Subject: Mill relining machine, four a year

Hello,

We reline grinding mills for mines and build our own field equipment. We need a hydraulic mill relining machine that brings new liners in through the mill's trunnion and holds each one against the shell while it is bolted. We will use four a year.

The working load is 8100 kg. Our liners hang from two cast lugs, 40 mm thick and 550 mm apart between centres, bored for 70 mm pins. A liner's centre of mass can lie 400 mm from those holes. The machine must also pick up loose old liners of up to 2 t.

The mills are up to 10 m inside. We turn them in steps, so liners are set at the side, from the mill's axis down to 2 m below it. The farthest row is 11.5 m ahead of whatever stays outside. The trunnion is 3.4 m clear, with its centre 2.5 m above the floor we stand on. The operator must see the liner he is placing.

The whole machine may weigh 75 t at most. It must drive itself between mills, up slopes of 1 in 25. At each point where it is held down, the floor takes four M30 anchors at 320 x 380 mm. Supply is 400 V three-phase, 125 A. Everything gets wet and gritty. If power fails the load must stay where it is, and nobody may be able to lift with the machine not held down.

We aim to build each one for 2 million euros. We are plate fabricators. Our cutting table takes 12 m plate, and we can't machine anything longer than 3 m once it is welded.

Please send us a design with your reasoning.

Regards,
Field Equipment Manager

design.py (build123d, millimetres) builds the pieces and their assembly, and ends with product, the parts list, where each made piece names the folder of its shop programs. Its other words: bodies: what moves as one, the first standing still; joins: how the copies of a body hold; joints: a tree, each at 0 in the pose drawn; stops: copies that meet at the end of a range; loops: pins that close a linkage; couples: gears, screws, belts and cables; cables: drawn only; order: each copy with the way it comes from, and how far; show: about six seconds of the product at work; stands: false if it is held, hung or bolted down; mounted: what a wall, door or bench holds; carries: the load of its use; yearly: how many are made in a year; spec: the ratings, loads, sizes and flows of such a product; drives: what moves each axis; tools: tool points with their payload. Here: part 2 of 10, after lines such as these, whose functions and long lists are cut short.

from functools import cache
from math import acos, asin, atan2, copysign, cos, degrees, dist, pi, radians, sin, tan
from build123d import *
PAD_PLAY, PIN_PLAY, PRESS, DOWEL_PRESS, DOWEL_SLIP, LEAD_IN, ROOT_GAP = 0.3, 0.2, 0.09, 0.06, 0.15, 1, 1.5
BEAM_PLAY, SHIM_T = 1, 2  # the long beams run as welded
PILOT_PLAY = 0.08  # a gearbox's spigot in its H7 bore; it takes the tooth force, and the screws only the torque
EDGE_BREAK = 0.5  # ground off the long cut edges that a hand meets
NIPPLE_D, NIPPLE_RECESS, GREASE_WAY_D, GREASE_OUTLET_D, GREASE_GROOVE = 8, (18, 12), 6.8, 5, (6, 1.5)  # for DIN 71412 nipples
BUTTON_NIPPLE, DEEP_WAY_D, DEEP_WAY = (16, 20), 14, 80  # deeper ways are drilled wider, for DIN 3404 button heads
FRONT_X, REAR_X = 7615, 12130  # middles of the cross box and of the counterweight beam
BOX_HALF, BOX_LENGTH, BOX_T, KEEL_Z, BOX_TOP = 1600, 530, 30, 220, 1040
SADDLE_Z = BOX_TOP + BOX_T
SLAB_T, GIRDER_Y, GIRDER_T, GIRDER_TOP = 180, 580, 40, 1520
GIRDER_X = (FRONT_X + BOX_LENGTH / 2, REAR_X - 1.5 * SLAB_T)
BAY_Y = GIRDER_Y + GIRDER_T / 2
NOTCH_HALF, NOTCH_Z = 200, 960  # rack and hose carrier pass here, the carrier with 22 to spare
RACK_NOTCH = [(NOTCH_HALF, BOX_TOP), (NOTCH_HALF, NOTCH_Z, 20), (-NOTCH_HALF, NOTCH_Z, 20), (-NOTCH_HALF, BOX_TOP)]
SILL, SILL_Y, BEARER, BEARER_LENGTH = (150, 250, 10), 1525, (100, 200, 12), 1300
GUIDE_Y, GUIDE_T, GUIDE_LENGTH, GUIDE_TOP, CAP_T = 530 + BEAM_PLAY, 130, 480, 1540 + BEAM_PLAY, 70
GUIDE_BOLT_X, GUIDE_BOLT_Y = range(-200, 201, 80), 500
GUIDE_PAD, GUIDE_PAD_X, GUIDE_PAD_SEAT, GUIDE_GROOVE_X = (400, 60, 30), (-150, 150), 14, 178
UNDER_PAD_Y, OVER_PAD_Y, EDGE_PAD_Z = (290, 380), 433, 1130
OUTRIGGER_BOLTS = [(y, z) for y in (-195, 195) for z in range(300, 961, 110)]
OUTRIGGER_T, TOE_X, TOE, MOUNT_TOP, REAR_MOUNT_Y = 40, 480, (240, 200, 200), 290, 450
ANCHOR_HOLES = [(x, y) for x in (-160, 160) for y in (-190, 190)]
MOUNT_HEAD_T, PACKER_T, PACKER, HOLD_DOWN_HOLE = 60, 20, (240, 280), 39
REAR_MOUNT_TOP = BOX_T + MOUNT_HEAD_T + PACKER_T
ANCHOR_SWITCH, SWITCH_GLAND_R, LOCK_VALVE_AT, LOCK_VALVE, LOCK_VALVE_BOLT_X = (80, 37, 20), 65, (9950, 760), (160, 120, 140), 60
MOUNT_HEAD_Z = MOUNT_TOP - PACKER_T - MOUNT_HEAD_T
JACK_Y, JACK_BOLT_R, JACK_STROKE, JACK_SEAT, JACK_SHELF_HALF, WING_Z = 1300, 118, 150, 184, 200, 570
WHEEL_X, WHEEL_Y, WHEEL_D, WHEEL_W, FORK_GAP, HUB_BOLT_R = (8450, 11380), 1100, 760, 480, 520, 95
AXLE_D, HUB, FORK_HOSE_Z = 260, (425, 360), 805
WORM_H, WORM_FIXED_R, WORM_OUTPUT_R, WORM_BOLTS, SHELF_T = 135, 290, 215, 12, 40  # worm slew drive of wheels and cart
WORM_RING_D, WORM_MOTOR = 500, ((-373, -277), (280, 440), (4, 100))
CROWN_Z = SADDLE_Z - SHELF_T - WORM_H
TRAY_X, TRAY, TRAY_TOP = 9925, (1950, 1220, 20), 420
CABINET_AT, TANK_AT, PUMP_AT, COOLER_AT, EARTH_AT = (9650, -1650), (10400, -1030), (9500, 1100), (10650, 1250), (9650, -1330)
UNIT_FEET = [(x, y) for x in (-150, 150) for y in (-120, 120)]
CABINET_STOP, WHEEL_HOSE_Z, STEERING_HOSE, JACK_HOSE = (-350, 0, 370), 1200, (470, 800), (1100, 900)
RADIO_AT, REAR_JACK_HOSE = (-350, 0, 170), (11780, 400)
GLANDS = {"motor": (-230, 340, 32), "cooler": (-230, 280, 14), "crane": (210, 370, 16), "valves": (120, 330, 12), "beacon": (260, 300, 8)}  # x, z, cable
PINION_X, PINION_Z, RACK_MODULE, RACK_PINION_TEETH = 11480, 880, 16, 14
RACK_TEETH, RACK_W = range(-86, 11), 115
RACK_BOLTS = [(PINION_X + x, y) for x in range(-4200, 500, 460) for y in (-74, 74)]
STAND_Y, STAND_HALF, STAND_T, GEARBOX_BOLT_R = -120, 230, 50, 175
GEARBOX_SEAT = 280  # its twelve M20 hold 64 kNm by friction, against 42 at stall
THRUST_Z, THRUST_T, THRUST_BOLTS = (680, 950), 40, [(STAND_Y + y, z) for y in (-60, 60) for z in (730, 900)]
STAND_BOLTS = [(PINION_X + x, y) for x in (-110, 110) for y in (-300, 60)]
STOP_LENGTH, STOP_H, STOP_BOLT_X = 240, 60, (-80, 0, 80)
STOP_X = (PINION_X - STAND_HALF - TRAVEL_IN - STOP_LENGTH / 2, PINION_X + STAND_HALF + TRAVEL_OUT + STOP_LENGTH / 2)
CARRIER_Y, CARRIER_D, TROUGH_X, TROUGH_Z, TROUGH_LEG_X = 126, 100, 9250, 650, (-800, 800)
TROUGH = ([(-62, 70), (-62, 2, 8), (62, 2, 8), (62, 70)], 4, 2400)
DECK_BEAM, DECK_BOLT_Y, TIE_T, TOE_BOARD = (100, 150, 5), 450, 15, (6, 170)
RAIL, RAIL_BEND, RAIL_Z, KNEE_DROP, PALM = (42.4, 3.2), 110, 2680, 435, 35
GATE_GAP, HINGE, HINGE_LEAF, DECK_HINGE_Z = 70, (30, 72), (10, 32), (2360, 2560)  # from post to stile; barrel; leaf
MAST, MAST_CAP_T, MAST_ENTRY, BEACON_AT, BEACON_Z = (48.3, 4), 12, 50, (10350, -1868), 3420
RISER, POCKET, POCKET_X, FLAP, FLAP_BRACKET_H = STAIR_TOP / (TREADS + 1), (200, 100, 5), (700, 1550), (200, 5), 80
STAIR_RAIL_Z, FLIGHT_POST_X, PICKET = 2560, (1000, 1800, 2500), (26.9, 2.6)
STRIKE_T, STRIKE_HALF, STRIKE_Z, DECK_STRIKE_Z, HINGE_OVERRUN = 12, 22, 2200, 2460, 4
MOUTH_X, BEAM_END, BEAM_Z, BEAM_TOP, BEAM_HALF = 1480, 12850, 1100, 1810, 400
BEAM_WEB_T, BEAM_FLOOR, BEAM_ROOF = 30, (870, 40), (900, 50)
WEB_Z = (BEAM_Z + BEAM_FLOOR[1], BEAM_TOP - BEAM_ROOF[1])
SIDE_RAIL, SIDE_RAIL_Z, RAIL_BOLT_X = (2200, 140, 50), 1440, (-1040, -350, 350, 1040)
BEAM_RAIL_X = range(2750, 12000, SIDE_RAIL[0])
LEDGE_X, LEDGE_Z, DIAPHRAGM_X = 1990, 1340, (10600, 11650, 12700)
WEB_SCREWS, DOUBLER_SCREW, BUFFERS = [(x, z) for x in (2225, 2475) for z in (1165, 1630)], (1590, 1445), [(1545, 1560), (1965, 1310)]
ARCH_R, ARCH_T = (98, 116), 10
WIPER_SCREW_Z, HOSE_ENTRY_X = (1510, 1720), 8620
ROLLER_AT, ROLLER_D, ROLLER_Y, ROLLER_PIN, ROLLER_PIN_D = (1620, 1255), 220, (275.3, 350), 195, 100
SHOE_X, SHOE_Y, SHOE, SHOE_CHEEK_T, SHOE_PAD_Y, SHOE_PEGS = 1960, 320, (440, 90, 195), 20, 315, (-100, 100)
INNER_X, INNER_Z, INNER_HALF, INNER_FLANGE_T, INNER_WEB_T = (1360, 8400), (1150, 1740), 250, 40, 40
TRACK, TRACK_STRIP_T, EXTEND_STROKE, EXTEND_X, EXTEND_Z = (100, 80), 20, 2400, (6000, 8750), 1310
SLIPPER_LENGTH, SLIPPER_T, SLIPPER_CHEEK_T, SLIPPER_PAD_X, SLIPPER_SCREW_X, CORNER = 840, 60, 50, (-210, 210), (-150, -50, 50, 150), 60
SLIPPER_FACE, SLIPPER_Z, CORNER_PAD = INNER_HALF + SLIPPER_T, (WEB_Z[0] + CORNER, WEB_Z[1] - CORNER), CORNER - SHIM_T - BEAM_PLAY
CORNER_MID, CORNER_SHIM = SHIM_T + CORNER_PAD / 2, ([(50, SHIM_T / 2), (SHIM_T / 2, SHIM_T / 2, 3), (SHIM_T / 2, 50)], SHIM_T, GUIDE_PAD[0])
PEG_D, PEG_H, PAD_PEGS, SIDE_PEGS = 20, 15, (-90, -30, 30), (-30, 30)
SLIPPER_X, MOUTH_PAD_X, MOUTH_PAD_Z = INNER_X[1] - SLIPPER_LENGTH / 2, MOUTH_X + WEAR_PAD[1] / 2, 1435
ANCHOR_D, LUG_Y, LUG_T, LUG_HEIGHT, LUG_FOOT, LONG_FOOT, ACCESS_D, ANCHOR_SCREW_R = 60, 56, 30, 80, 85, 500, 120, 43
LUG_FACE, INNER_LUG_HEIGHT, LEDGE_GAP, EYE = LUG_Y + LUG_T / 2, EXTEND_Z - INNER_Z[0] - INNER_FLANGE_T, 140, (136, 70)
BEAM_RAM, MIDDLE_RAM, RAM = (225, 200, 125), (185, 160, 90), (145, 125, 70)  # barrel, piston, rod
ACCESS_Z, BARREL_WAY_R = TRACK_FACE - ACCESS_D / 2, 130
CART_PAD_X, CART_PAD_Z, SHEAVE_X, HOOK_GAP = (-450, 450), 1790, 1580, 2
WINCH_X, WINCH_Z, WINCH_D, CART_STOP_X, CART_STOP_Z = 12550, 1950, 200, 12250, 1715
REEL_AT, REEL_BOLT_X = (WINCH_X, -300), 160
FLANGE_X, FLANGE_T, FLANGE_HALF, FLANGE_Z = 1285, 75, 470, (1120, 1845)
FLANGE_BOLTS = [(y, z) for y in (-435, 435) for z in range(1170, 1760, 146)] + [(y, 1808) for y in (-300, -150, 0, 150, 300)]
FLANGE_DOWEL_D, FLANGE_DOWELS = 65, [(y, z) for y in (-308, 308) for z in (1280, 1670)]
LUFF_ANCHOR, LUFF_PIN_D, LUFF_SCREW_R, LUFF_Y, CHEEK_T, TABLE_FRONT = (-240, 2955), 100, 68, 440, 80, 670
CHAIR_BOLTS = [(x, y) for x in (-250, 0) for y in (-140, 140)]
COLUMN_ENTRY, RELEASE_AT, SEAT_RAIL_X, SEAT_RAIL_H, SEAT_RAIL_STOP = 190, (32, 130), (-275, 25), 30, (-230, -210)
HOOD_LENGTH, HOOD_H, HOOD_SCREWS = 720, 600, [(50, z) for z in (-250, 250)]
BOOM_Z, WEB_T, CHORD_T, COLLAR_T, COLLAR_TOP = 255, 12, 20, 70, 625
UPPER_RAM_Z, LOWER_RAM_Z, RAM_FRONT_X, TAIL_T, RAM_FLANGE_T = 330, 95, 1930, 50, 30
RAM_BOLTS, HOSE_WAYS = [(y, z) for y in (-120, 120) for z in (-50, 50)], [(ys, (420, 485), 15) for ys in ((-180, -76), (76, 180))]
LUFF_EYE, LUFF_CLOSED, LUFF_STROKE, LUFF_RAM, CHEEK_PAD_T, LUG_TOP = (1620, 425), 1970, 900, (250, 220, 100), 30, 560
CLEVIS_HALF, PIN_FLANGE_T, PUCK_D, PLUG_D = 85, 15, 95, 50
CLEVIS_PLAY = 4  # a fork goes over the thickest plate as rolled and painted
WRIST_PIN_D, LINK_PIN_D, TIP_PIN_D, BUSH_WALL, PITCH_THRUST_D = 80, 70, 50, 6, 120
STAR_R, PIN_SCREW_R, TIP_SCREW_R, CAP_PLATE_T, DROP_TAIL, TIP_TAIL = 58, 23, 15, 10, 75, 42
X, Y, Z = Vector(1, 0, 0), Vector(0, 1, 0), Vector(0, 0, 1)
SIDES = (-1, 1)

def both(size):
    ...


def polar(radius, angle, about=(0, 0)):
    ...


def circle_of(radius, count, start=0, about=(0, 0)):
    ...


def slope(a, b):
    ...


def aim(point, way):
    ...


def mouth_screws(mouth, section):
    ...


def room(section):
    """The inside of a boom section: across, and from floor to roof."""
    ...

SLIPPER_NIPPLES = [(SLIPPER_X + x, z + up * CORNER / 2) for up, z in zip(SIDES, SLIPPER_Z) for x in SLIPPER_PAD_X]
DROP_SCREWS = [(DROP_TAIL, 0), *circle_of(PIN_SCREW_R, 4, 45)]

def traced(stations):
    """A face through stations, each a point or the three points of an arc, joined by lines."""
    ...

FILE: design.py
def rounded_corner(before, corner, after, shift=0):
    """The arc that rounds a corner (x, y, radius), moved to the left by shift."""
    into, out = slope(before, corner), slope(corner, after)
    turn = (out - into + 180) % 360 - 180
    hand = copysign(1, turn)
    centre = polar(corner[2] / cos(radians(turn / 2)), into + turn / 2 + 90 * hand, corner)
    return [polar(corner[2] - hand * shift, into - 90 * hand + turn * k / 2, centre) for k in range(3)]


def outline(*corners):
    """A polygon through corners (x, y), or (x, y, radius) where they are rounded."""
    return traced([rounded_corner(corners[k - 1], c, corners[(k + 1) % len(corners)]) if len(c) == 3 else [c] for k, c in enumerate(corners)])


def contour(*bosses):
    """A band drawn anticlockwise round points (x, y) and bosses (x, y, radius); a negative radius is a hollow."""
    bosses = [(*b, 0)[:3] for b in bosses]
    ways = [slope(a, b) - degrees(asin((b[2] - a[2]) / dist(a[:2], b[:2]))) for a, b in zip(bosses, bosses[1:] + bosses[:1])]
    stations = []
    for k, (x, y, r) in enumerate(bosses):
        turn = (ways[k] - ways[k - 1]) % copysign(360, r)
        stations.append([polar(r, ways[k - 1] - 90 + turn * n / 2, (x, y)) for n in range(3)] if r else [(x, y)])
    return traced(stations)


def panel(xs, ys, radius=0):
    corners = [(xs[0], ys[0]), (xs[1], ys[0]), (xs[1], ys[1]), (xs[0], ys[1])]
    return outline(*[(*c, radius) if radius else c for c in corners])


def gear(module, teeth, tip=0.85, root=1.25, thinned=0.5):
    """Spur teeth of 20 degrees, the first on +X."""
    pitch, corners = module * teeth / 2, []
    base = pitch * cos(radians(20))

    def unrolled(r):
        pressure = acos(min(base / r, 1))
        return degrees(tan(pressure) - pressure)

    flank = [(r, 90 / teeth - degrees(thinned / 2 / pitch) + unrolled(pitch) - unrolled(r)) for r in (pitch - root * module, pitch, pitch + tip * module)]
    for k in range(teeth):
        corners += [polar(r, 360 * k / teeth - half) for r, half in flank] + [polar(r, 360 * k / teeth + half) for r, half in flank[::-1]]
    with BuildSketch() as sketch:
        Polygon(*corners, align=None)
    return sketch.sketch


# ---------------------------------------------------------------- Features, used inside BuildPart
def plate(sketch, thickness, mode=Mode.ADD):
    extrude(sketch, thickness / 2, both=True, mode=mode)


def layer(sketch, z0, z1, mode=Mode.ADD):
    extrude(Pos(0, 0, z0) * sketch, z1 - z0, dir=Z, mode=mode)


def window(sketch):
    plate(sketch, 2000, Mode.SUBTRACT)


def drill(diameter, *points):
    with Locations(*points):
        Hole(diameter / 2)


def break_edges():
    """Chamfers a plate's outline and its windows, on both faces."""
    levels = faces().filter_by(Plane.XY).sort_by(Axis.Z)
    chamfer([edge for face in (levels[0], levels[-1]) for wire in face.wires() if len(wire.edges()) > 2 for edge in wire.edges()], EDGE_BREAK)


def boss(diameter, length, way, *starts, mode=Mode.ADD):
    with Locations(*[aim(start, way) for start in starts]):
        Cylinder(diameter / 2, length, align=(Align.CENTER, Align.CENTER, Align.MIN), mode=mode)


def bore(diameter, depth, way, *mouths):
    boss(diameter, depth, way, *mouths, mode=Mode.SUBTRACT)


def disc(diameter, z0, z1, mode=Mode.ADD):
    boss(diameter, z1 - z0, Z, (0, 0, z0), mode=mode)


def block(xs, ys, zs, radius=0, mode=Mode.ADD):
    layer(panel(xs, ys, radius), *zs, mode)


def turned(*profile):
    """A profile of (radius, z) corners, revolved about Z."""
    revolve(Plane.XZ * outline(*profile), Axis.Z)


def folded(path, thickness, width):
    """Sheet along a middle line of corners (x, y, bend radius), as wide as width along Z."""
    faces = []
    for shift in both(thickness / 2):
        bends = [rounded_corner(*path[k - 1:k + 2], shift) for k in range(1, len(path) - 1)]
        faces.append([[polar(shift, slope(*path[:2]) + 90, path[0])], *bends, [polar(shift, slope(*path[-2:]) + 90, path[-1])]])
    plate(traced(faces[0] + [station[::-1] for station in faces[1][::-1]]), width)


def hollow_section(section, length, mitres=(0, 0)):
    """EN 10219 rectangular tube (width, height, wall) along Z; the mitres lean along X."""
    width, height, wall = section
    stock = length + 4 * width * any(mitres)
    plate(panel(both(width / 2), both(height / 2), 2 * wall), stock)
    plate(panel(both(width / 2 - wall), both(height / 2 - wall), wall), stock, Mode.SUBTRACT)
    if any(mitres):
        for z, mitre, keep in zip(both(length / 2), mitres, (Keep.TOP, Keep.BOTTOM)):
            split(bisect_by=Plane((0, 0, z), z_dir=(-sin(radians(mitre)), 0, cos(radians(mitre)))), keep=keep)


def pipe(tube, length):
    """Round tube (diameter, wall) from the origin along Z."""
    disc(tube[0], 0, length)
    disc(tube[0] - 2 * tube[1], 0, length, Mode.SUBTRACT)


def chord(section, *pads, end=None, greased=()):
    """Floor or roof of a boom section, tapped for the pegs and the nipples of its wear pads."""
    plate(panel((section[0], end or section[1] - COLLAR_T), both(section[2] / 2)), CHORD_T)
    drill(PEG_D, *sorted({(at.position.X + x, at.position.Y) for at in pads for x in PAD_PEGS}))
    for point in sorted({(at.position.X, at.position.Y) for at in greased}):
        drill(NIPPLE_D, point)


def tail_plate(section):
    plate(panel(*room(section)), TAIL_T)
    for hose_way in HOSE_WAYS:
        window(panel(*hose_way))


def slide_pad(size):
    """Its size takes in the shim and the play."""
    block(both(size[0] / 2), both(size[1] / 2), (0, size[2] - SHIM_T - PAD_PLAY))
    chamfer(edges().group_by(Axis.Z)[-1], 2)


def pad_groove(x, length, top):
    """Spreads the grease across a pad's track."""
    layer(contour(*[(x, y, GREASE_GROOVE[0] / 2) for y in both(length / 2)]), top - GREASE_GROOVE[1], top, Mode.SUBTRACT)


def nipple_hole(mouth, way, depth):
    thread, tapped, way_d = (BUTTON_NIPPLE[0], BUTTON_NIPPLE[1] + 5, DEEP_WAY_D) if depth > DEEP_WAY else (NIPPLE_D, 10, GREASE_WAY_D)
    bore(thread, tapped, way, mouth)
    bore(way_d, depth + 5, way, mouth)


def grease_way(mouth, way, *outlets):
    """From a nipple in a pin's end to a cross hole under each bush's groove."""
    nipple_hole(mouth, way, max(outlets))
    bore(GREASE_OUTLET_D, 200, X, *[Vector(mouth) + way * depth - X * 100 for depth in outlets])


def clevis_cuts(slot):
    """Slot, pin bore and tapped holes of a luff cylinder's fork."""
    plate(panel(slot, both(100)), CHEEK_T + CLEVIS_PLAY, Mode.SUBTRACT)
    drill(LUFF_PIN_D, (0, 0))
    for s in SIDES:
        bore(10, 30, Z * -s, *[(*p, s * CLEVIS_HALF) for p in circle_of(LUFF_SCREW_R, 4)])


def seat_rails(xs, stop, play=0, mode=Mode.ADD):
    """Two T-rails under the seat, each with a lug that ends its travel."""
    for y in both(CHAIR_BOLTS[-1][1]):
        for along, half, zs in ((xs, 14, (0, SEAT_RAIL_H)), (xs, 22, (SEAT_RAIL_H - 10 - play, SEAT_RAIL_H)), (stop, 8, (SEAT_RAIL_H, SEAT_RAIL_H + 8 + play))):
            block(along, (y - half - play, y + half + play), zs, mode=mode)


def ball_post(length):
    """A handrail post that hangs from its upper ball."""
    disc(MAST[0], -length, 0)
    with Locations((0, 0, 0), (0, 0, -KNEE_DROP)):
        Sphere(36, rotation=(0, 0, 90))


def counterweight_outline():
    return outline((-BOX_HALF, BOX_TOP), (-BOX_HALF, WING_Z, 40), (-900, WING_Z, 80), (-680, KEEL_Z), (680, KEEL_Z), (900, WING_Z, 80), (BOX_HALF, WING_Z, 40), (BOX_HALF, BOX_TOP), *RACK_NOTCH)


# ---------------------------------------------------------------- Families of pieces
def stanchion(drop, fall):
    """A side-mounted post, its palm drop below the top rail, drilled for rails that fall along X."""
    with BuildPart() as part:
        ball_post(drop + 30)
        block(both(40), (15, PALM), (-drop - 40, -drop + 40))
        with Locations((0, 0, 0), (0, 0, -KNEE_DROP)):
            Cylinder(RAIL[0] / 2 + 0.15, 100, rotation=(0, 90 + fall, 0), mode=Mode.SUBTRACT)
    return part.part


def collar(section, inner, *more):
    """The frame at a boom section's mouth, tapped for wipers and retainers."""
    with BuildPart() as part:
        plate(panel(both(section[2] / 2 + CHEEK_PAD_T), (BOOM_Z - section[3] / 2 - 35, COLLAR_TOP), 12), COLLAR_T)
        window(panel(*room(section), 6))
        bore(8, 20, -Z, *[(at.position.Y, at.position.Z, COLLAR_T / 2) for at in mouth_screws(0, inner) + list(more)])
    return part.part


def hood(sheet):
    with BuildPart() as part:
        folded(*sheet)
        bore(9, sheet[1], Y, *[(x, HOOD_H, z) for x, z in HOOD_SCREWS])
    return part.part


def hood_end(sheet, handle):
    path, thickness, _ = sheet
    with BuildPart() as part:
        plate(outline(*path, (path[-1][0], path[0][1])), thickness)
        drill(9, handle)
    return part.part


def ram_eye(floating=False):
    """A cylinder's eye with its spherical bearing; a floating one has a slot and side play instead."""
    disc(EYE[0], *both(EYE[1] / 2))
    if floating:
        window(contour(*[(0, y, ANCHOR_D / 2) for y in both(5)]))
    else:
        disc(ANCHOR_D + 14, *both(LUG_Y - (LUG_T + PAD_PLAY) / 2))
        drill(ANCHOR_D, (0, 0))


def eye_barrel(ram, stroke):
    with BuildPart() as part:
        plate(panel((0, 95), both(50)), EYE[1])
        ram_eye()
        barrel(*ram, (90, stroke + 260), (115, stroke + 195))
    return part.part


def eye_rod(ram, length, floating=False):
    with BuildPart() as part:
        piston_rod(*ram[1:], length, 80, 88)
        plate(panel((-90, 0), both(50)), EYE[1])
        ram_eye(floating)
    return part.part


def bent_tube(points, tube, radius):
    with BuildPart() as part:
        with BuildLine() as path:
            FilletPolyline(*points, radius=radius)
        with BuildSketch(Plane(points[0], z_dir=Vector(points[1]) - Vector(points[0]))):
            Circle(tube[0] / 2)
            Circle(tube[0] / 2 - tube[1], mode=Mode.SUBTRACT)
        sweep(path=path.wire())
    return part.part


def plain_pin(diameter, length, thread=0, holes=(), ends=SIDES, greased=0, nipple=(0, 0)):
    """A ground pin about its middle, tapped in its ends for the caps; greased is the depth of its bushes' grooves."""
    with BuildPart() as part:
        Cylinder((diameter - PIN_PLAY) / 2, length, rotation=(0, 0, 90))
        chamfer(part.edges().filter_by(GeomType.CIRCLE), LEAD_IN)
        for s in ends if thread else ():
            bore(thread, 2.5 * thread, Z * -s, *[(*p, s * length / 2) for p in holes])
            if greased:
                grease_way((*nipple, s * length / 2), Z * -s, greased)
    return part.part


def flanged_pin(diameter, length, flange, thickness, screw_r, screws, clearance):
    """A ground pin that stands on its flange's inner face."""
    r = (diameter - PIN_PLAY) / 2
    with BuildPart() as part:
        turned((0, -thickness), (flange / 2 - LEAD_IN, -thickness), (flange / 2, LEAD_IN - thickness), (flange / 2, 0), (r, 0), (r, length - LEAD_IN), (r - LEAD_IN, length), (0, length))
        drill(clearance, *circle_of(screw_r, screws))
    return part.part


def bush(diameter, length, flange=0, thickness=0, groove=0):
    """A bush that stands on its thrust flange's inner face; groove is the height of its grease groove."""
    r, seat = diameter / 2, diameter / 2 + BUSH_WALL + PRESS / 2
    foot = [(flange / 2, -thickness), (flange / 2, 0)] if flange else []
    with BuildPart() as part:
        turned((r + LEAD_IN, -thickness), *foot, (seat, 0), (seat, length - LEAD_IN), (seat - LEAD_IN, length), (r + LEAD_IN, length), (r, length - LEAD_IN), (r, LEAD_IN - thickness))
        if groove:
            disc(diameter + 2 * GREASE_GROOVE[1], groove - GREASE_GROOVE[0] / 4, groove + GREASE_GROOVE[0] / 4, Mode.SUBTRACT)
    return part.part


def anchor_lug(height, foot=both(LUG_FOOT)):
    """A cylinder's lug, about its pin; its foot lies toward -X."""
    with BuildPart() as part:
        plate(contour((-height, foot[0]), (12 - height, foot[0]), (0, 0, 56), (12 - height, foot[1]), (-height, foot[1])), LUG_T)
        drill(ANCHOR_D, (0, 0))
        drill(8, *circle_of(ANCHOR_SCREW_R, 3))
    return part.part


def gate_bar(half):
    with BuildPart() as part:
        pipe(PICKET, 2 * half - RAIL[0])
    return part.part


def gate_board(half):
    with BuildPart() as part:
        plate(panel(both(half - RAIL[0] / 2), (0, TOE_BOARD[1])), TOE_BOARD[0])
    return part.part


def gate_hinge(swing):
    """Its spring presses the gate onto the strike; the window in its barrel stops the leaf when open."""
    half, slot = HINGE_LEAF[0] / 2, both(HINGE_LEAF[1] / 2 + 0.1)
    with BuildPart() as part:
        disc(HINGE[0], *both(HINGE[1] / 2))
        block(both(half), (0, GATE_GAP * sin(pi / 4) - MAST[0] / 2), both(HINGE[1] / 2))
        disc(22.2, *slot, Mode.SUBTRACT)
        layer(contour((0, 0, half), (*polar(HINGE[0], -swing), half), (*polar(HINGE[0], HINGE_OVERRUN), half)), *slot, Mode.SUBTRACT)
        disc(12, *both(HINGE[1] / 2))
    return part.part


def gate_hinge_leaf():
    with BuildPart() as part:
        disc(22, *both(HINGE_LEAF[1] / 2))
        block((0, GATE_GAP * sin(pi / 4) - RAIL[0] / 2), both(HINGE_LEAF[0] / 2), both(HINGE_LEAF[1] / 2))
        drill(12.1, (0, 0))
    return part.part


def gate_strike(beyond, outside):
    """Coped to its post, it stands outside the gate's free stile and takes a lean on the gate edgewise."""
    face = RAIL[0] / 2 - outside
    root = [polar(MAST[0] / 2 - 3, slope((0, 0), (beyond, face + STRIKE_HALF / 2)) + turn) for turn in both(90)]
    with BuildPart() as part:
        plate(outline(root[0], (beyond - STRIKE_HALF, face), (beyond + STRIKE_HALF, face, 4), (beyond + STRIKE_HALF, face + 28, 10), root[1]), STRIKE_T)
        drill(MAST[0], (0, 0))
    return part.part


def flap(half):
    """Bridges from a gate of the landing to a deck."""
    with BuildPart() as part:
        plate(outline((0, -half), (FLAP[0], -half, 20), (FLAP[0], half, 20), (0, half)), FLAP[1])
    return part.part


def grooved_roller(diameter, length):
    """A jaw's tip; a peg in its back keeps it from turning."""
    with BuildPart() as part:
        Cylinder(diameter / 2, length)
        Hole((TIP_PIN_D) / 2)
        chamfer(part.edges().filter_by(GeomType.CIRCLE), LEAD_IN)
        for z in range(-48, 49, 16):
            revolve(Plane.XZ * panel((diameter / 2 - 4, diameter), (z - 2.5, z + 2.5)), Axis.Z, mode=Mode.SUBTRACT)
        bore(PEG_D + 0.5, diameter / 2, Y, (0, 0, 0))
    return part.part


def barrel(outside, piston, rod, xs, chamber):
    """A cylinder's barrel along X, with its chamber and the gland's bore."""
    boss(outside, xs[1] - xs[0], X, (xs[0], 0, 0))
    bore(piston, chamber[1] - chamber[0], X, (chamber[0], 0, 0))
    bore(rod + 0.2, xs[1] - chamber[1], X, (chamber[1], 0, 0))


def piston_rod(piston, rod, length, thickness, neck):
    """Rod and piston behind an eye at the origin."""
    boss(rod, length - neck, -X, (-neck, 0, 0))
    boss(piston - 0.2, thickness, X, (-length, 0, 0))


def hex_bolt(d, length):
    """ISO 4017."""
    flats, head = {8: (13, 5.3), 10: (16, 6.4), 12: (18, 7.5), 16: (24, 10), 20: (30, 12.5), 24: (36, 15), 36: (55, 22.5)}[d]
    with BuildPart() as part:
        with BuildSketch():
            RegularPolygon(flats / 2, 6, major_radius=False)
        extrude(amount=head)
        disc(d, -length, 0)
    return part.part


def socket_screw(d, length):
    """ISO 4762."""
    head, key = {3: (5.5, 2.5), 6: (10, 5), 8: (13, 6), 10: (16, 8), 12: (18, 10), 16: (24, 14), 20: (30, 17), 30: (45, 22)}[d]
    with BuildPart() as part:
        disc(head, 0, d)
        disc(d, -length, 0)
        with BuildSketch(Plane.XY.offset(d)):
            RegularPolygon(key / 2, 6, major_radius=False)
        extrude(amount=-0.55 * d, mode=Mode.SUBTRACT)
    return part.part


def button_screw(d, length):
    """ISO 7380."""
    with BuildPart() as part:
        turned((0, -length), (d / 2, -length), (d / 2, 0), (0.875 * d, 0), (0.8 * d, 0.22 * d), (0.4 * d, 0.55 * d), (0, 0.55 * d))
        with BuildSketch(Plane.XY.offset(0.55 * d)):
            RegularPolygon(0.3 * d, 6, major_radius=False)
        extrude(amount=-0.35 * d, mode=Mode.SUBTRACT)
    return part.part


def set_screw(d, length):
    """ISO 4026."""
    with BuildPart() as part:
        disc(d, -length, 0)
        with BuildSketch():
            RegularPolygon(d / 4, 6, major_radius=False)
        extrude(amount=-0.6 * d, mode=Mode.SUBTRACT)
    return part.part


def sunk_screw(d, length):
    """ISO 10642."""
    with BuildPart() as part:
        turned((0, -length), (d / 2, -length), (d / 2, -0.62 * d), (1.12 * d, 0), (0, 0))
        with BuildSketch():
            RegularPolygon(0.3 * d, 6, major_radius=False)
        extrude(amount=-0.4 * d, mode=Mode.SUBTRACT)
    return part.part


# ---------------------------------------------------------------- Chassis
@cache
def make_keel_plate():
    # Floor between the girders
    with BuildPart() as part:
        plate(panel((GIRDER_X[0] + 20, REAR_X + SLAB_T), both(BAY_Y + 30)), BOX_T)
        drill(20, *STAND_BOLTS)
        break_edges()
    return part.part


@cache
def make_box_floor():
    with BuildPart() as part:
        plate(panel(both(BOX_LENGTH / 2 + 20), both(BOX_HALF + OUTRIGGER_T)), BOX_T)
        for y in both(JACK_Y):
            drill(JACK_SEAT, (0, y))
            drill(16, *circle_of(JACK_BOLT_R, 4, 45, (0, y)))
        break_edges()
    return part.part


@cache
def make_box_web():
    with BuildPart() as part:
        plate(outline((-BOX_HALF, BOX_TOP), (-BOX_HALF, KEEL_Z), (BOX_HALF, KEEL_Z), (BOX_HALF, BOX_TOP), *RACK_NOTCH), BOX_T)
        drill(32, *[(y, JACK_HOSE[1]) for y in both(JACK_HOSE[0])])
    return part.part


@cache
def make_box_rib():
    # Under the beam's pads and guide blocks
    with BuildPart() as part:
        plate(panel(both(BOX_LENGTH / 2 - BOX_T), (-250, 0)), GUIDE_T)
    return part.part


@cache
def make_box_end():
    with BuildPart() as part:
        plate(panel(both(BOX_LENGTH / 2), (KEEL_Z, BOX_TOP)), OUTRIGGER_T)
        drill(24, *OUTRIGGER_BOLTS)
    return part.part


@cache
def make_girder():
    with BuildPart() as part:
        plate(outline((GIRDER_X[0], KEEL_Z), (GIRDER_X[1], KEEL_Z), (GIRDER_X[1], GIRDER_TOP, 40), (GIRDER_X[0], GIRDER_TOP, 40)), GIRDER_T)
        window(panel((9100, 10700), (660, 960), 140))  # way for hoses and cables
        drill(90, REAR_JACK_HOSE, *[p for x in WHEEL_X for p in ((x, WHEEL_HOSE_Z), (x - STEERING_HOSE[0], STEERING_HOSE[1]))])
    return part.part

@cache
def make_counterweight_beam():
    with BuildPart() as part:
        plate(counterweight_outline(), SLAB_T)
        bore(24, 55, Z, *[(*p, -SLAB_T / 2) for p in THRUST_BOLTS])
    return part.part


@cache
def make_tail_beam():
    with BuildPart() as part:
        plate(counterweight_outline(), SLAB_T)
        bore(24, 55, -Z, *[(middle + y, z, SLAB_T / 2) for middle in both(REAR_MOUNT_Y) for y, z in OUTRIGGER_BOLTS])
        break_edges()
    return part.part


@cache
def make_jack_cheek():
    # Leads a rear jack's thrust up into the counterweight
    with BuildPart() as part:
        plate(panel(both(JACK_SHELF_HALF), (KEEL_Z, WING_Z)), BOX_T)
    return part.part


@cache
def make_jack_shelf():
    with BuildPart() as part:
        plate(panel(both(JACK_SHELF_HALF), both(JACK_SHELF_HALF - 40)), BOX_T)
        drill(JACK_SEAT, (0, 0))
        drill(16, *circle_of(JACK_BOLT_R, 4, 45))
    return part.part


@cache
def make_saddle():
    with BuildPart() as part:
        plate(panel(both(BOX_LENGTH / 2 - 15), (NOTCH_HALF, BOX_HALF + 20)), BOX_T)
        drill(12, *[(x, y) for x in GUIDE_PAD_X for y in UNDER_PAD_Y])
    return part.part


@cache
def make_guide_block():
    with BuildPart() as part:
        plate(panel(both(GUIDE_LENGTH / 2), (SADDLE_Z, GUIDE_TOP)), GUIDE_T)
        bore(24, 55, -Y, *[(x, GUIDE_TOP, GUIDE_Y - GUIDE_BOLT_Y) for x in GUIDE_BOLT_X])
        bore(12, 30, -Z, *[(x, EDGE_PAD_Z, GUIDE_T / 2) for x in GUIDE_PAD_X])
    return part.part


@cache
def make_wheel_shelf():
    with BuildPart() as part:
        plate(panel(both(350), both(WHEEL_Y - BAY_Y)), SHELF_T)
        drill(100, (0, 0))
        drill(18, *circle_of(WORM_FIXED_R, WORM_BOLTS, 15))
    return part.part


@cache
def make_sill():
    with BuildPart() as part:
        hollow_section(SILL, REAR_X - FRONT_X + 435)
    return part.part


@cache
def make_deck_bearer():
    with BuildPart() as part:
        hollow_section(BEARER, BEARER_LENGTH)
        bore(12, BEARER[2], -Y, *[(0, BEARER[1] / 2, z) for z in both(DECK_BOLT_Y)])
    return part.part


@cache
def make_tray():
    # Carries cabinet and tank
    with BuildPart() as part:
        plate(outline((-TRAY[0] / 2, -BAY_Y), (-TRAY[0] / 2, -1400), (-600, -BAY_Y - TRAY[1]), (100, -BAY_Y - TRAY[1]), (TRAY[0] / 2, -1400), (TRAY[0] / 2, -BAY_Y)), TRAY[2])
        drill(14, *[(at[0] - TRAY_X + x, at[1] + y) for at in (CABINET_AT, TANK_AT) for x, y in UNIT_FEET])
        drill(10, (EARTH_AT[0] - TRAY_X, EARTH_AT[1]))
    return part.part


@cache
def make_pump_tray():
    # Carries pump and cooler
    with BuildPart() as part:
        plate(panel(both(TRAY[0] / 2), (BAY_Y, BOX_HALF)), TRAY[2])
        drill(14, *[(at[0] - TRAY_X + x, at[1] + y) for at in (PUMP_AT, COOLER_AT) for x, y in UNIT_FEET])
        drill(14, *[(LOCK_VALVE_AT[0] - TRAY_X + x, LOCK_VALVE_AT[1]) for x in both(LOCK_VALVE_BOLT_X)])
    return part.part


@cache
def make_tray_gusset():
    with BuildPart() as part:
        plate(outline((0, 0), (780, 0), (780, 30), (30, 520), (0, 520)), TRAY[2])
    return part.part


@cache
def make_trough_leg():
    with BuildPart() as part:
        plate(panel(both(50), (KEEL_Z, TROUGH_Z)), 10)
    return part.part


@cache
def make_carrier_trough():
    # Guides the beam's hose carrier beside the rack
    with BuildPart() as part:
        folded(*TROUGH)
    return part.part


@cache
def make_outrigger_flange():
    with BuildPart() as part:
        plate(panel(both(250), (250, 1010), 20), OUTRIGGER_T)
        drill(26, *OUTRIGGER_BOLTS)
    return part.part


@cache
def make_outrigger_gusset():
    with BuildPart() as part:
        plate(outline((OUTRIGGER_T, MOUNT_TOP), (TOE_X + 100, MOUNT_TOP), (TOE_X + 100, 470), (380, 470, 60), (90, 980), (OUTRIGGER_T, 980)), OUTRIGGER_T)
        drill(80, (170, 600))
    return part.part


@cache
def make_rear_gusset():
    # Reaches down to a low rear mount
    with BuildPart() as part:
        toe = [(TOE_X - 130, REAR_MOUNT_TOP), (TOE_X + 100, REAR_MOUNT_TOP), (TOE_X + 100, REAR_MOUNT_TOP + 180), (TOE_X - 60, REAR_MOUNT_TOP + 180, 60)]
        plate(outline((OUTRIGGER_T, MOUNT_TOP), *toe, (90, 980), (OUTRIGGER_T, 980)), OUTRIGGER_T)
        drill(80, (170, 600))
    return part.part


@cache
def make_outrigger_toe():
    with BuildPart() as part:
        plate(panel(both(TOE[0] / 2), both(TOE[1] / 2)), TOE[2])
        drill(HOLD_DOWN_HOLE, (0, 0))
    return part.part


@cache
def make_outrigger_bolt():
    return hex_bolt(24, 80)


@cache
def make_jack_barrel():
    with BuildPart() as part:
        barrel(180, 150, 110, (-300, 25), (-270, -210 + JACK_STROKE))
        boss(280, 25, X, (0, 0, 0))
        bore(110.2, 25, X, (0, 0, 0))
        bore(18, 25, X, *[(0, *p) for p in circle_of(JACK_BOLT_R, 4, 45)])
    return part.part


@cache
def make_jack_rod():
    with BuildPart() as part:
        piston_rod(150, 110, 270, 60, -45)
        boss(170, 30, X, (45, 0, 0))
    return part.part


@cache
def make_fork_crown():
    with BuildPart() as part:
        plate(panel(both(260), both(FORK_GAP / 2 + 50), 30), SHELF_T)
        drill(100, (0, 0))
        drill(18, *circle_of(WORM_OUTPUT_R, WORM_BOLTS))
    return part.part


@cache
def make_fork_leg():
    with BuildPart() as part:
        plate(contour((-220, CROWN_Z - SHELF_T), (0, WHEEL_D / 2, 140), (220, CROWN_Z - SHELF_T)), BOX_T)
        drill(22, *circle_of(HUB_BOLT_R, 4, 45, (0, WHEEL_D / 2)))
        drill(60, (0, WHEEL_D / 2), (0, FORK_HOSE_Z))  # ways for the wheel motor's hose
    return part.part


@cache
def make_worm_drive_housing():
    with BuildPart() as part:
        disc(640, 0, 100)
        boss(90, 560, Y, (sum(WORM_MOTOR[0]) / 2, -280, sum(WORM_MOTOR[2]) / 2))
        block(*WORM_MOTOR, 12)
        disc(WORM_RING_D + 0.2, 20, 100, Mode.SUBTRACT)
        drill(100, (0, 0))
        bore(16, 35, Z, *[(*p, 0) for p in circle_of(WORM_FIXED_R, WORM_BOLTS, 15)])
    return part.part


@cache
def make_worm_drive_ring():
    with BuildPart() as part:
        disc(WORM_RING_D, 20.1, WORM_H)
        drill(100, (0, 0))
        bore(16, 35, -Z, *[(*p, WORM_H) for p in circle_of(WORM_OUTPUT_R, WORM_BOLTS)])
    return part.part


@cache
def make_worm_drive_bolt():
    return hex_bolt(16, 70)


@cache
def make_wheel_motor():
    with BuildPart() as part:
        disc(AXLE_D, *both(FORK_GAP / 2))
        disc(HUB[0], *both(HUB[1] / 2))
        for s in SIDES:
            bore(20, 45, Z * -s, *[(*p, s * FORK_GAP / 2) for p in circle_of(HUB_BOLT_R, 4, 45)])
    return part.part


@cache
def make_wheel():
    with BuildPart() as part:
        Cylinder(WHEEL_D / 2, WHEEL_W)
        fillet(part.edges().filter_by(GeomType.CIRCLE), 25)
        drill(AXLE_D + 0.2, (0, 0))
        disc(HUB[0] + 0.2, *both(HUB[1] / 2 + 0.1), Mode.SUBTRACT)
    return part.part


@cache
def make_mount_foot():
    with BuildPart() as part:
        plate(panel(both(210), both(240), 20), BOX_T)
        drill(33, *ANCHOR_HOLES)  # for the site's M30 floor anchors
        drill(50, (0, 0))  # room for the bolt's tip and for grit
    return part.part


@cache
def make_mount_column():
    with BuildPart() as part:
        hollow_section((350, 250, 16), MOUNT_HEAD_Z - BOX_T)
    return part.part


@cache
def make_mount_head():
    with BuildPart() as part:
        plate(panel(both(200), both(150), 20), MOUNT_HEAD_T)
        drill(36, (0, 0))
    return part.part


@cache
def make_mount_packer():
    # Goes under the toe while the machine stands on its jacks
    with BuildPart() as part:
        plate(panel(both(PACKER[0] / 2), both(PACKER[1] / 2), 20), PACKER_T)
        drill(HOLD_DOWN_HOLE, (0, 0))
    return part.part


@cache
def make_hold_down_bolt():
    return hex_bolt(36, 300)


@cache
def make_anchor_switch():
    # A load washer under the head of a rear hold-down bolt. It reads the bolt's pull, which only a bolt drawn tight in its mount has.
    # The bolt is set to 400 kN, the switch closes above 320, and the working load at full reach lifts each toe with 245
    outside, hole, height = ANCHOR_SWITCH
    with BuildPart() as part:
        disc(outside, 0, height)
        boss(14, SWITCH_GLAND_R, -X, (0, 0, height / 2))
        drill(hole, (0, 0))
    return part.part


# ---------------------------------------------------------------- Power pack
@cache
def make_cabinet():
    with BuildPart() as part:
        block(both(330), both(140), (0, 40))
        block(both(350), (-145, 160), (40, 480), 8)
        block(both(335), (-145, 150), (55, 465), mode=Mode.SUBTRACT)
        bore(12, 28, Z, *[(*p, 0) for p in UNIT_FEET])
        bore(8, 15, X, CABINET_STOP, RADIO_AT)
        bore(36, 15, -X, (350, -40, 130))
        for x, z, cable in GLANDS.values():
            boss(cable + 14, 22, Y, (x, 160, z))
            bore(cable + 1, 32, Y, (x, 150, z))
    return part.part


@cache
def make_supply_inlet():
    with BuildPart() as part:
        block((350, 362), (-105, 25), (65, 195), 4)
        boss(112, 110, X, (362, -40, 130))
        bore(96, 70, -X, (472, -40, 130))
        boss(12, 60, X, *[(402, *p) for p in circle_of(28, 5, 270, (-40, 130))])
    return part.part


@cache
def make_cabinet_door():
    with BuildPart() as part:
        block(both(346), (-163, -145), (44, 476), 5)
        boss(30, 12, -Y, (300, -163, 130), (300, -163, 390))
    return part.part


@cache
def make_motor_starter():
    with BuildPart() as part:
        block((-310, -150), (-60, 150), (90, 400), 6)
        block((-290, -170), (-80, -60), (250, 380))
    return part.part


@cache
def make_power_supply():
    with BuildPart() as part:
        block((-110, 10), (10, 150), (290, 420), 4)
    return part.part


@cache
def make_safety_relay():
    with BuildPart() as part:
        block((-90, -45), (30, 150), (110, 210), 3)
    return part.part


@cache
def make_controller():
    with BuildPart() as part:
        block((60, 300), (105, 150), (200, 400), 8)
        block((110, 250), (80, 105), (210, 260), 8)
    return part.part


@cache
def make_radio_control():
    # The transmitter in its receiver's cradle: it works wheels, steering, jacks and cart from the floor.
    with BuildPart() as part:
        block(both(70), both(70), (0, 60), 14)
        boss(20, 6, Z, *[(x, y, 60) for x in (-42, 0, 42) for y in (-42, 0, 42)])
        disc(8, -8, 0)
    return part.part


@cache
def make_tank():
    with BuildPart() as part:
        block(both(430), both(410), (0, 550), 30)
        boss(150, 60, Z, (250, 150, 550))
        boss(80, 50, Z, (-250, -200, 550))
        boss(320, 10, -Y, (100, -410, 270))
        bore(12, 28, Z, *[(*p, 0) for p in UNIT_FEET])
    return part.part


@cache
def make_pump_set():
    with BuildPart() as part:
        block(both(200), both(190), (0, 120))
        boss(440, 700, X, (-350, 0, 245))
        boss(480, 30, X, (350, 0, 245))
        boss(300, 200, X, (380, 0, 245))
        block((580, 850), both(105), (140, 370), 25)
        block((-60, 180), both(110), (430, 560), 15)
        bore(12, 28, Z, *[(*p, 0) for p in UNIT_FEET])
    return part.part


@cache
def make_crane_lock_valve():
    # Lies in the crane's only pressure line. Its spring keeps it shut until both anchor switches close.
    length, width, height = LOCK_VALVE
    with BuildPart() as part:
        block(both(length / 2), both(width / 2), (0, height), 6)
        boss(50, 70, Y, (0, width / 2, height / 2))
        bore(12, 28, Z, *[(x, 0, 0) for x in both(LOCK_VALVE_BOLT_X)])
    return part.part


@cache
def make_oil_cooler():
    with BuildPart() as part:
        block(both(180), both(250), (0, 40))
        block((20, 150), both(270), (40, 580), 10)
        boss(460, 90, -X, (20, 0, 310))
        boss(170, 130, -X, (-70, 0, 310))
        bore(12, 28, Z, *[(*p, 0) for p in UNIT_FEET])
    return part.part


@cache
def make_unit_bolt():
    return hex_bolt(12, 40)


@cache
def make_earth_stud():
    with BuildPart() as part:
        turned((0, -15), (5, -15), (5, 0), (12, 0), (12, 26), (5, 26), (5, 34), (0, 34))
    return part.part


# ---------------------------------------------------------------- Beam drive
@cache
def make_stand_foot():
    with BuildPart() as part:
        plate(panel((PINION_X - 230, PINION_X + 230), (-350, 110), 20), BOX_T)
        drill(22, *STAND_BOLTS)
    return part.part


@cache
def make_stand_upright():
    with BuildPart() as part:
        foot, back, top = KEEL_Z + BOX_T, GIRDER_X[1] - THRUST_T - PINION_X, BEAM_Z - 10
        plate(outline((-STAND_HALF, foot), (STAND_HALF, foot), (back, THRUST_Z[0]), (back, THRUST_Z[1]), (STAND_HALF, THRUST_Z[1], 30), (STAND_HALF, top), (-STAND_HALF, top)), STAND_T)
        drill(GEARBOX_SEAT, (0, PINION_Z))
        drill(20, *circle_of(GEARBOX_BOLT_R, 12, 15, (0, PINION_Z)))
    return part.part


@cache
def make_stand_back():
    # Leads the pinion's thrust into the counterweight beam.
    with BuildPart() as part:
        plate(panel((STAND_Y - 100, STAND_Y + 100), THRUST_Z), THRUST_T)
        drill(26, *THRUST_BOLTS)
    return part.part


@cache
def make_stand_gusset():
    with BuildPart() as part:
        plate(outline((0, 0), (190, 0), (190, 30), (30, 480), (0, 480)), 20)
    return part.part


@cache
def make_beam_gearbox():
    pilot = (GEARBOX_SEAT - PILOT_PLAY) / 2
    with BuildPart() as part:
        turned((70.1, -STAND_T), (pilot - LEAD_IN, -STAND_T), (pilot, LEAD_IN - STAND_T), (pilot, 0), (200, 0), (200, 30), (150, 30), (150, 240), (110, 260), (110, 405), (0, 405), (0, 120), (70.1, 120))
        boss(130, 380, -Y, (0, 0, 330))
        drill(22, *circle_of(GEARBOX_BOLT_R, 12, 15))
    return part.part


@cache
def make_beam_pinion():
    with BuildPart() as part:
        plate(gear(RACK_MODULE, RACK_PINION_TEETH), RACK_W + 5)
        disc(140, 50, STAND_T / 2 - STAND_Y + 119.9)
    return part.part


@cache
def make_gearbox_bolt():
    return socket_screw(20, 70)


@cache
def make_guide_shim():
    with BuildPart() as part:
        plate(panel(both(GUIDE_PAD[0] / 2), both(GUIDE_PAD[1] / 2)), SHIM_T)
        drill(13.5, *[(x, 0) for x in GUIDE_PAD_X])
    return part.part


@cache
def make_guide_pad():
    top, way = GUIDE_PAD[2] - SHIM_T - PAD_PLAY, GUIDE_PAD_SEAT - SHIM_T
    with BuildPart() as part:
        slide_pad(GUIDE_PAD)
        with Locations(*[(x, 0, top) for x in GUIDE_PAD_X]):
            CounterBoreHole(13.5 / 2, 10, top - way)
        pad_groove(GUIDE_GROOVE_X, GUIDE_PAD[1] - 20, top)
        nipple_hole((GUIDE_PAD[0] / 2, 0, way), -X, GUIDE_PAD[0] / 2 - GUIDE_GROOVE_X)
        bore(GREASE_OUTLET_D, top - way, -Z, (GUIDE_GROOVE_X, 0, top))
    return part.part


@cache
def make_guide_pad_screw():
    return socket_screw(12, 35)


@cache
def make_grease_nipple():
    with BuildPart() as part:
        with BuildSketch():
            RegularPolygon(4.5, 6, major_radius=False)
        extrude(amount=3)
        turned((0, -6), (NIPPLE_D / 2, -6), (NIPPLE_D / 2, 1), (2.4, 5), (3.25, 7.5), (2, 10), (0, 10))
    return part.part


@cache
def make_button_nipple():
    r, length = BUTTON_NIPPLE[0] / 2, BUTTON_NIPPLE[1]
    with BuildPart() as part:
        with BuildSketch():
            RegularPolygon(11, 6, major_radius=False)
        extrude(amount=5)
        turned((0, -length), (r, -length), (r, 1), (5, 6), (5, 9), (11, 9), (11, 12), (0, 12))
    return part.part


# ---------------------------------------------------------------- Outer beam
@cache
def make_beam_floor():
    with BuildPart() as part:
        plate(panel((MOUTH_X, BEAM_END), both(BEAM_FLOOR[0] / 2)), BEAM_FLOOR[1])
        drill(16, *RACK_BOLTS)
        drill(24, *[(at + x, STAND_Y) for at in STOP_X for x in STOP_BOLT_X])
        drill(PEG_D, *[(SHOE_X + x, y) for x in SHOE_PEGS for y in both(SHOE_Y)])
        window(panel((HOSE_ENTRY_X - 200, HOSE_ENTRY_X + 200), (92, 200), 40))  # way for hoses and cable
        break_edges()
    return part.part


@cache
def make_beam_lug():
    return anchor_lug(EXTEND_Z - WEB_Z[0], (-LONG_FOOT, LUG_FOOT))


@cache
def make_diaphragm():
    # Closes a torsion cell
    with BuildPart() as part:
        plate(panel(both(BEAM_HALF - BEAM_WEB_T), WEB_Z, 30), BEAM_WEB_T)
        drill(300, (0, sum(WEB_Z) / 2))
    return part.part


@cache
def make_beam_web():
    # Welded through to floor and roof from outside, so that the inside corners stay sharp.
    with BuildPart() as part:
        plate(panel((MOUTH_X, BEAM_END), WEB_Z), BEAM_WEB_T)
        drill(ROLLER_PIN_D, ROLLER_AT)
        drill(NIPPLE_D, *SLIPPER_NIPPLES)
        drill(10, *WEB_SCREWS)
        drill(ACCESS_D, (EXTEND_X[1], ACCESS_Z))
        drill(16, *[(at + x, SIDE_RAIL_Z) for at in BEAM_RAIL_X for x in RAIL_BOLT_X])
        drill(24, *[(CART_STOP_X + x, CART_STOP_Z) for x in STOP_BOLT_X])
        drill(PEG_D, *[(MOUTH_PAD_X, MOUTH_PAD_Z + z) for z in SIDE_PEGS])
    return part.part


@cache
def make_beam_roof():
    with BuildPart() as part:
        plate(panel((MOUTH_X, BEAM_END), both(BEAM_ROOF[0] / 2)), BEAM_ROOF[1])
        drill(12, *[(WINCH_X + x, y) for x, y in UNIT_FEET], *[(REEL_AT[0] + x, REEL_AT[1]) for x in both(REEL_BOLT_X)])
        drill(24, (SHEAVE_X, 0))
        break_edges()
    return part.part


@cache
def make_mouth_doubler():
    with BuildPart() as part:
        rail = BEAM_RAIL_X[0] - SIDE_RAIL[0] / 2
        plate(outline((MOUTH_X, WEB_Z[0]), (2150, WEB_Z[0]), (LEDGE_X, 1270), (LEDGE_X, LEDGE_Z), (rail, LEDGE_Z, 20), (rail, WEB_Z[1]), (MOUTH_X, WEB_Z[1])), SIDE_RAIL[2])
        drill(ROLLER_PIN_D, ROLLER_AT)
        drill(10, polar(DROP_TAIL, 0, ROLLER_AT), DOUBLER_SCREW)
        drill(8, *BUFFERS)
        drill(22, *[(MOUTH_PAD_X, MOUTH_PAD_Z + z) for z in SIDE_PEGS])
        bore(8, 25, X, *[(MOUTH_X, z, 0) for z in WIPER_SCREW_Z])
    return part.part


@cache
def make_roller_arch():
    # Shields the cap of the roller's pin.
    floor = WEB_Z[0] - ROLLER_AT[1]
    with BuildPart() as part:
        plate(contour((0, 0, ARCH_R[1]), *[(x, floor) for x in both(ARCH_R[1])]), ARCH_T)
        window(contour((0, 0, ARCH_R[0]), *[(x, floor) for x in both(ARCH_R[0])]))
    return part.part


@cache
def make_buffer():
    with BuildPart() as part:
        turned((0, -12), (4, -12), (4, 0), (18, 0), (12, 26, 6), (0, 26))
    return part.part


@cache
def make_ledge():
    with BuildPart() as part:
        plate(panel((LEDGE_X, EXTEND_X[1] - LEDGE_GAP / 2), both(30)), 30)
        break_edges()
    return part.part


@cache
def make_tail_ledge():
    # The cylinder's pin goes in through the gap ahead of it
    with BuildPart() as part:
        plate(panel((EXTEND_X[1] + LEDGE_GAP / 2, BEAM_END), both(30)), 30)
    return part.part


@cache
def make_side_rail():
    with BuildPart() as part:
        Box(SIDE_RAIL[2], SIDE_RAIL[1], SIDE_RAIL[0] - 2)
        bore(18, SIDE_RAIL[2], X, *[(-SIDE_RAIL[2] / 2, 0, z) for z in RAIL_BOLT_X])
    return part.part


@cache
def make_rack():
    with BuildPart() as part:
        step, line = pi * RACK_MODULE, PINION_Z + RACK_MODULE * RACK_PINION_TEETH / 2
        flank = [(step / 4 - 0.25 + rise * tan(radians(20)), line + rise) for rise in (1.25 * RACK_MODULE, -0.75 * RACK_MODULE)]
        teeth = [((k + 0.5) * step + s * half, z) for k in RACK_TEETH for s in SIDES for half, z in flank[::-s]]
        with BuildSketch():
            Polygon(*teeth, (teeth[-1][0], BEAM_Z), (teeth[0][0], BEAM_Z), align=None)
        extrude(amount=RACK_W / 2, both=True)
        plate(panel((teeth[0][0], teeth[-1][0]), (BEAM_Z - 20, BEAM_Z)), 180)
        bore(18, 20, -Y, *[(x - PINION_X, BEAM_Z, y) for x, y in RACK_BOLTS])
    return part.part


@cache
def make_stop_block():
    with BuildPart() as part:
        plate(panel(both(STOP_LENGTH / 2), (0, STOP_H)), STAND_T)
        bore(26, STOP_H, Y, *[(x, 0, 0) for x in STOP_BOLT_X])
    return part.part


# ---------------------------------------------------------------- Inner beam
@cache
def make_inner_flange():
    with BuildPart() as part:
        plate(panel(INNER_X, both(INNER_HALF)), INNER_FLANGE_T)
    return part.part


@cache
def make_inner_lug():
    return anchor_lug(INNER_LUG_HEIGHT, (-LUG_FOOT, LONG_FOOT))


@cache
def make_inner_web():
    with BuildPart() as part:
        plate(panel(INNER_X, (INNER_Z[0] + INNER_FLANGE_T, INNER_Z[1] - INNER_FLANGE_T)), INNER_WEB_T)
        drill(ACCESS_D, (EXTEND_X[0], ACCESS_Z))
    return part.part


@cache
def make_inner_tail():
    with BuildPart() as part:
        plate(panel(both(INNER_HALF - INNER_WEB_T), (INNER_Z[0] + INNER_FLANGE_T, INNER_Z[1] - INNER_FLANGE_T)), TAIL_T)
        window(contour((0, EXTEND_Z, BARREL_WAY_R), (0, INNER_Z[0], BARREL_WAY_R)))
        window(panel((80, 180), (1525, 1625), 40))
    return part.part


@cache
def make_slipper():
    half = (SLIPPER_Z[1] - SLIPPER_Z[0]) / 2
    with BuildPart() as part:
        plate(panel(both(SLIPPER_LENGTH / 2), both(half + SLIPPER_CHEEK_T)), SLIPPER_T)
        bore(16, 38, -Z, *[(at + x, z, SLIPPER_T / 2) for at in SLIPPER_PAD_X for x in SLIPPER_SCREW_X for z in both(half + CORNER_MID)])
    return part.part


@cache
def make_slipper_cheek():
    # Its edges and the slipper's face form the pads' rebates.
    with BuildPart() as part:
        plate(panel(both(SLIPPER_LENGTH / 2 - 10), SLIPPER_Z), SLIPPER_CHEEK_T)
        drill(240, *[(x, sum(SLIPPER_Z) / 2) for x in SLIPPER_PAD_X])  # for ring welds
    return part.part


@cache
def make_slipper_shim():
    with BuildPart() as part:
        folded(*CORNER_SHIM)
        bore(17.5, SHIM_T, Y, *[(CORNER_MID, 0, x) for x in SLIPPER_SCREW_X])
    return part.part


@cache
def make_slipper_pad():
    with BuildPart() as part:
        block(both(GUIDE_PAD[0] / 2), both(CORNER_PAD / 2), (0, CORNER_PAD))
        chamfer(part.edges().filter_by(Axis.Z, reverse=True), 2)
        with Locations(*[(x, 0, CORNER_PAD) for x in SLIPPER_SCREW_X]):
            CounterBoreHole(17.5 / 2, 13, CORNER_PAD + SHIM_T - CORNER / 2)
        pad_groove(0, CORNER + 10, CORNER_PAD)
    return part.part


@cache
def make_slipper_screw():
    return socket_screw(16, 60)


@cache
def make_track():
    with BuildPart() as part:
        plate(panel((INNER_X[0], INNER_X[1] - SLIPPER_LENGTH), both(TRACK[0] / 2)), TRACK[1])
    return part.part


@cache
def make_track_strip():
    with BuildPart() as part:
        plate(panel((INNER_X[0], INNER_X[1] - SLIPPER_LENGTH), both(TRACK[0] / 2)), TRACK_STRIP_T)
    return part.part


@cache
def make_beam_flange():
    with BuildPart() as part:
        plate(panel(both(FLANGE_HALF), FLANGE_Z, 25), FLANGE_T)
        window(panel(both(200), (1300, 1660), 60))
        drill(30, *FLANGE_BOLTS)
        drill(FLANGE_DOWEL_D, *FLANGE_DOWELS)
    return part.part


@cache
def make_flange_dowel():
    return plain_pin(FLANGE_DOWEL_D + PIN_PLAY + DOWEL_PRESS, 2 * FLANGE_T)


@cache
def make_beam_cylinder():
    return eye_barrel(BEAM_RAM, EXTEND_STROKE)


@cache
def make_beam_cylinder_rod():
    # Right out, rod and barrel buckle at 1400 kN: 3.4 times the 408 kN to which the relief valve keeps their push.
    return eye_rod(BEAM_RAM, EXTEND_STROKE + 235)


@cache
def make_anchor_pin():
    return flanged_pin(ANCHOR_D, 2 * LUG_FACE, 106, CAP_PLATE_T, ANCHOR_SCREW_R, 3, 9)


@cache
def make_shoe_block():
    # Its pad stands by just under the track, and catches the inner beam if a roller fails.
    with BuildPart() as part:
        plate(panel(both(SHOE[0] / 2), (0, SHOE[2])), SHOE[1])
        bore(12, 30, -Y, *[(x, SHOE[2], SHOE_Y - SHOE_PAD_Y) for x in GUIDE_PAD_X])
        bore(PEG_D + 0.5, 20, Y, *[(x, 0, 0) for x in SHOE_PEGS])
    return part.part


@cache
def make_shoe_cheek():
    # Stands on the beam's floor, and puts the roller's pin in double shear.
    floor = WEB_Z[0] - ROLLER_AT[1]
    with BuildPart() as part:
        plate(contour((0, 0, 90), (-130, floor + 30), (-130, floor), (300, floor), (300, 55)), SHOE_CHEEK_T)
        drill(ROLLER_PIN_D, (0, 0))
    return part.part


@cache
def make_mouth_roller():
    with BuildPart() as part:
        disc(ROLLER_D, 0, ROLLER_Y[1] - ROLLER_Y[0])
        drill(ROLLER_PIN_D + 2 * BUSH_WALL, (0, 0))
        chamfer(part.edges().filter_by(GeomType.CIRCLE), LEAD_IN)
    return part.part


@cache
def make_roller_bush():
    width = ROLLER_Y[1] - ROLLER_Y[0]
    return bush(ROLLER_PIN_D, width, 130, BEAM_HALF - BEAM_WEB_T - ROLLER_Y[1] - PAD_PLAY, groove=width / 2)


@cache
def make_roller_pin():
    return plain_pin(ROLLER_PIN_D, ROLLER_PIN, 10, DROP_SCREWS[1:], ends=(1,), greased=BEAM_HALF + SIDE_RAIL[2] - sum(ROLLER_Y) / 2)


@cache
def make_drop_cap():
    with BuildPart() as part:
        plate(contour((0, 0, 58), (DROP_TAIL, 0, 18)), CAP_PLATE_T)
        drill(11, *DROP_SCREWS)
        drill(NIPPLE_RECESS[0], (0, 0))
    return part.part


@cache
def make_cap_screw():
    return button_screw(10, 25)
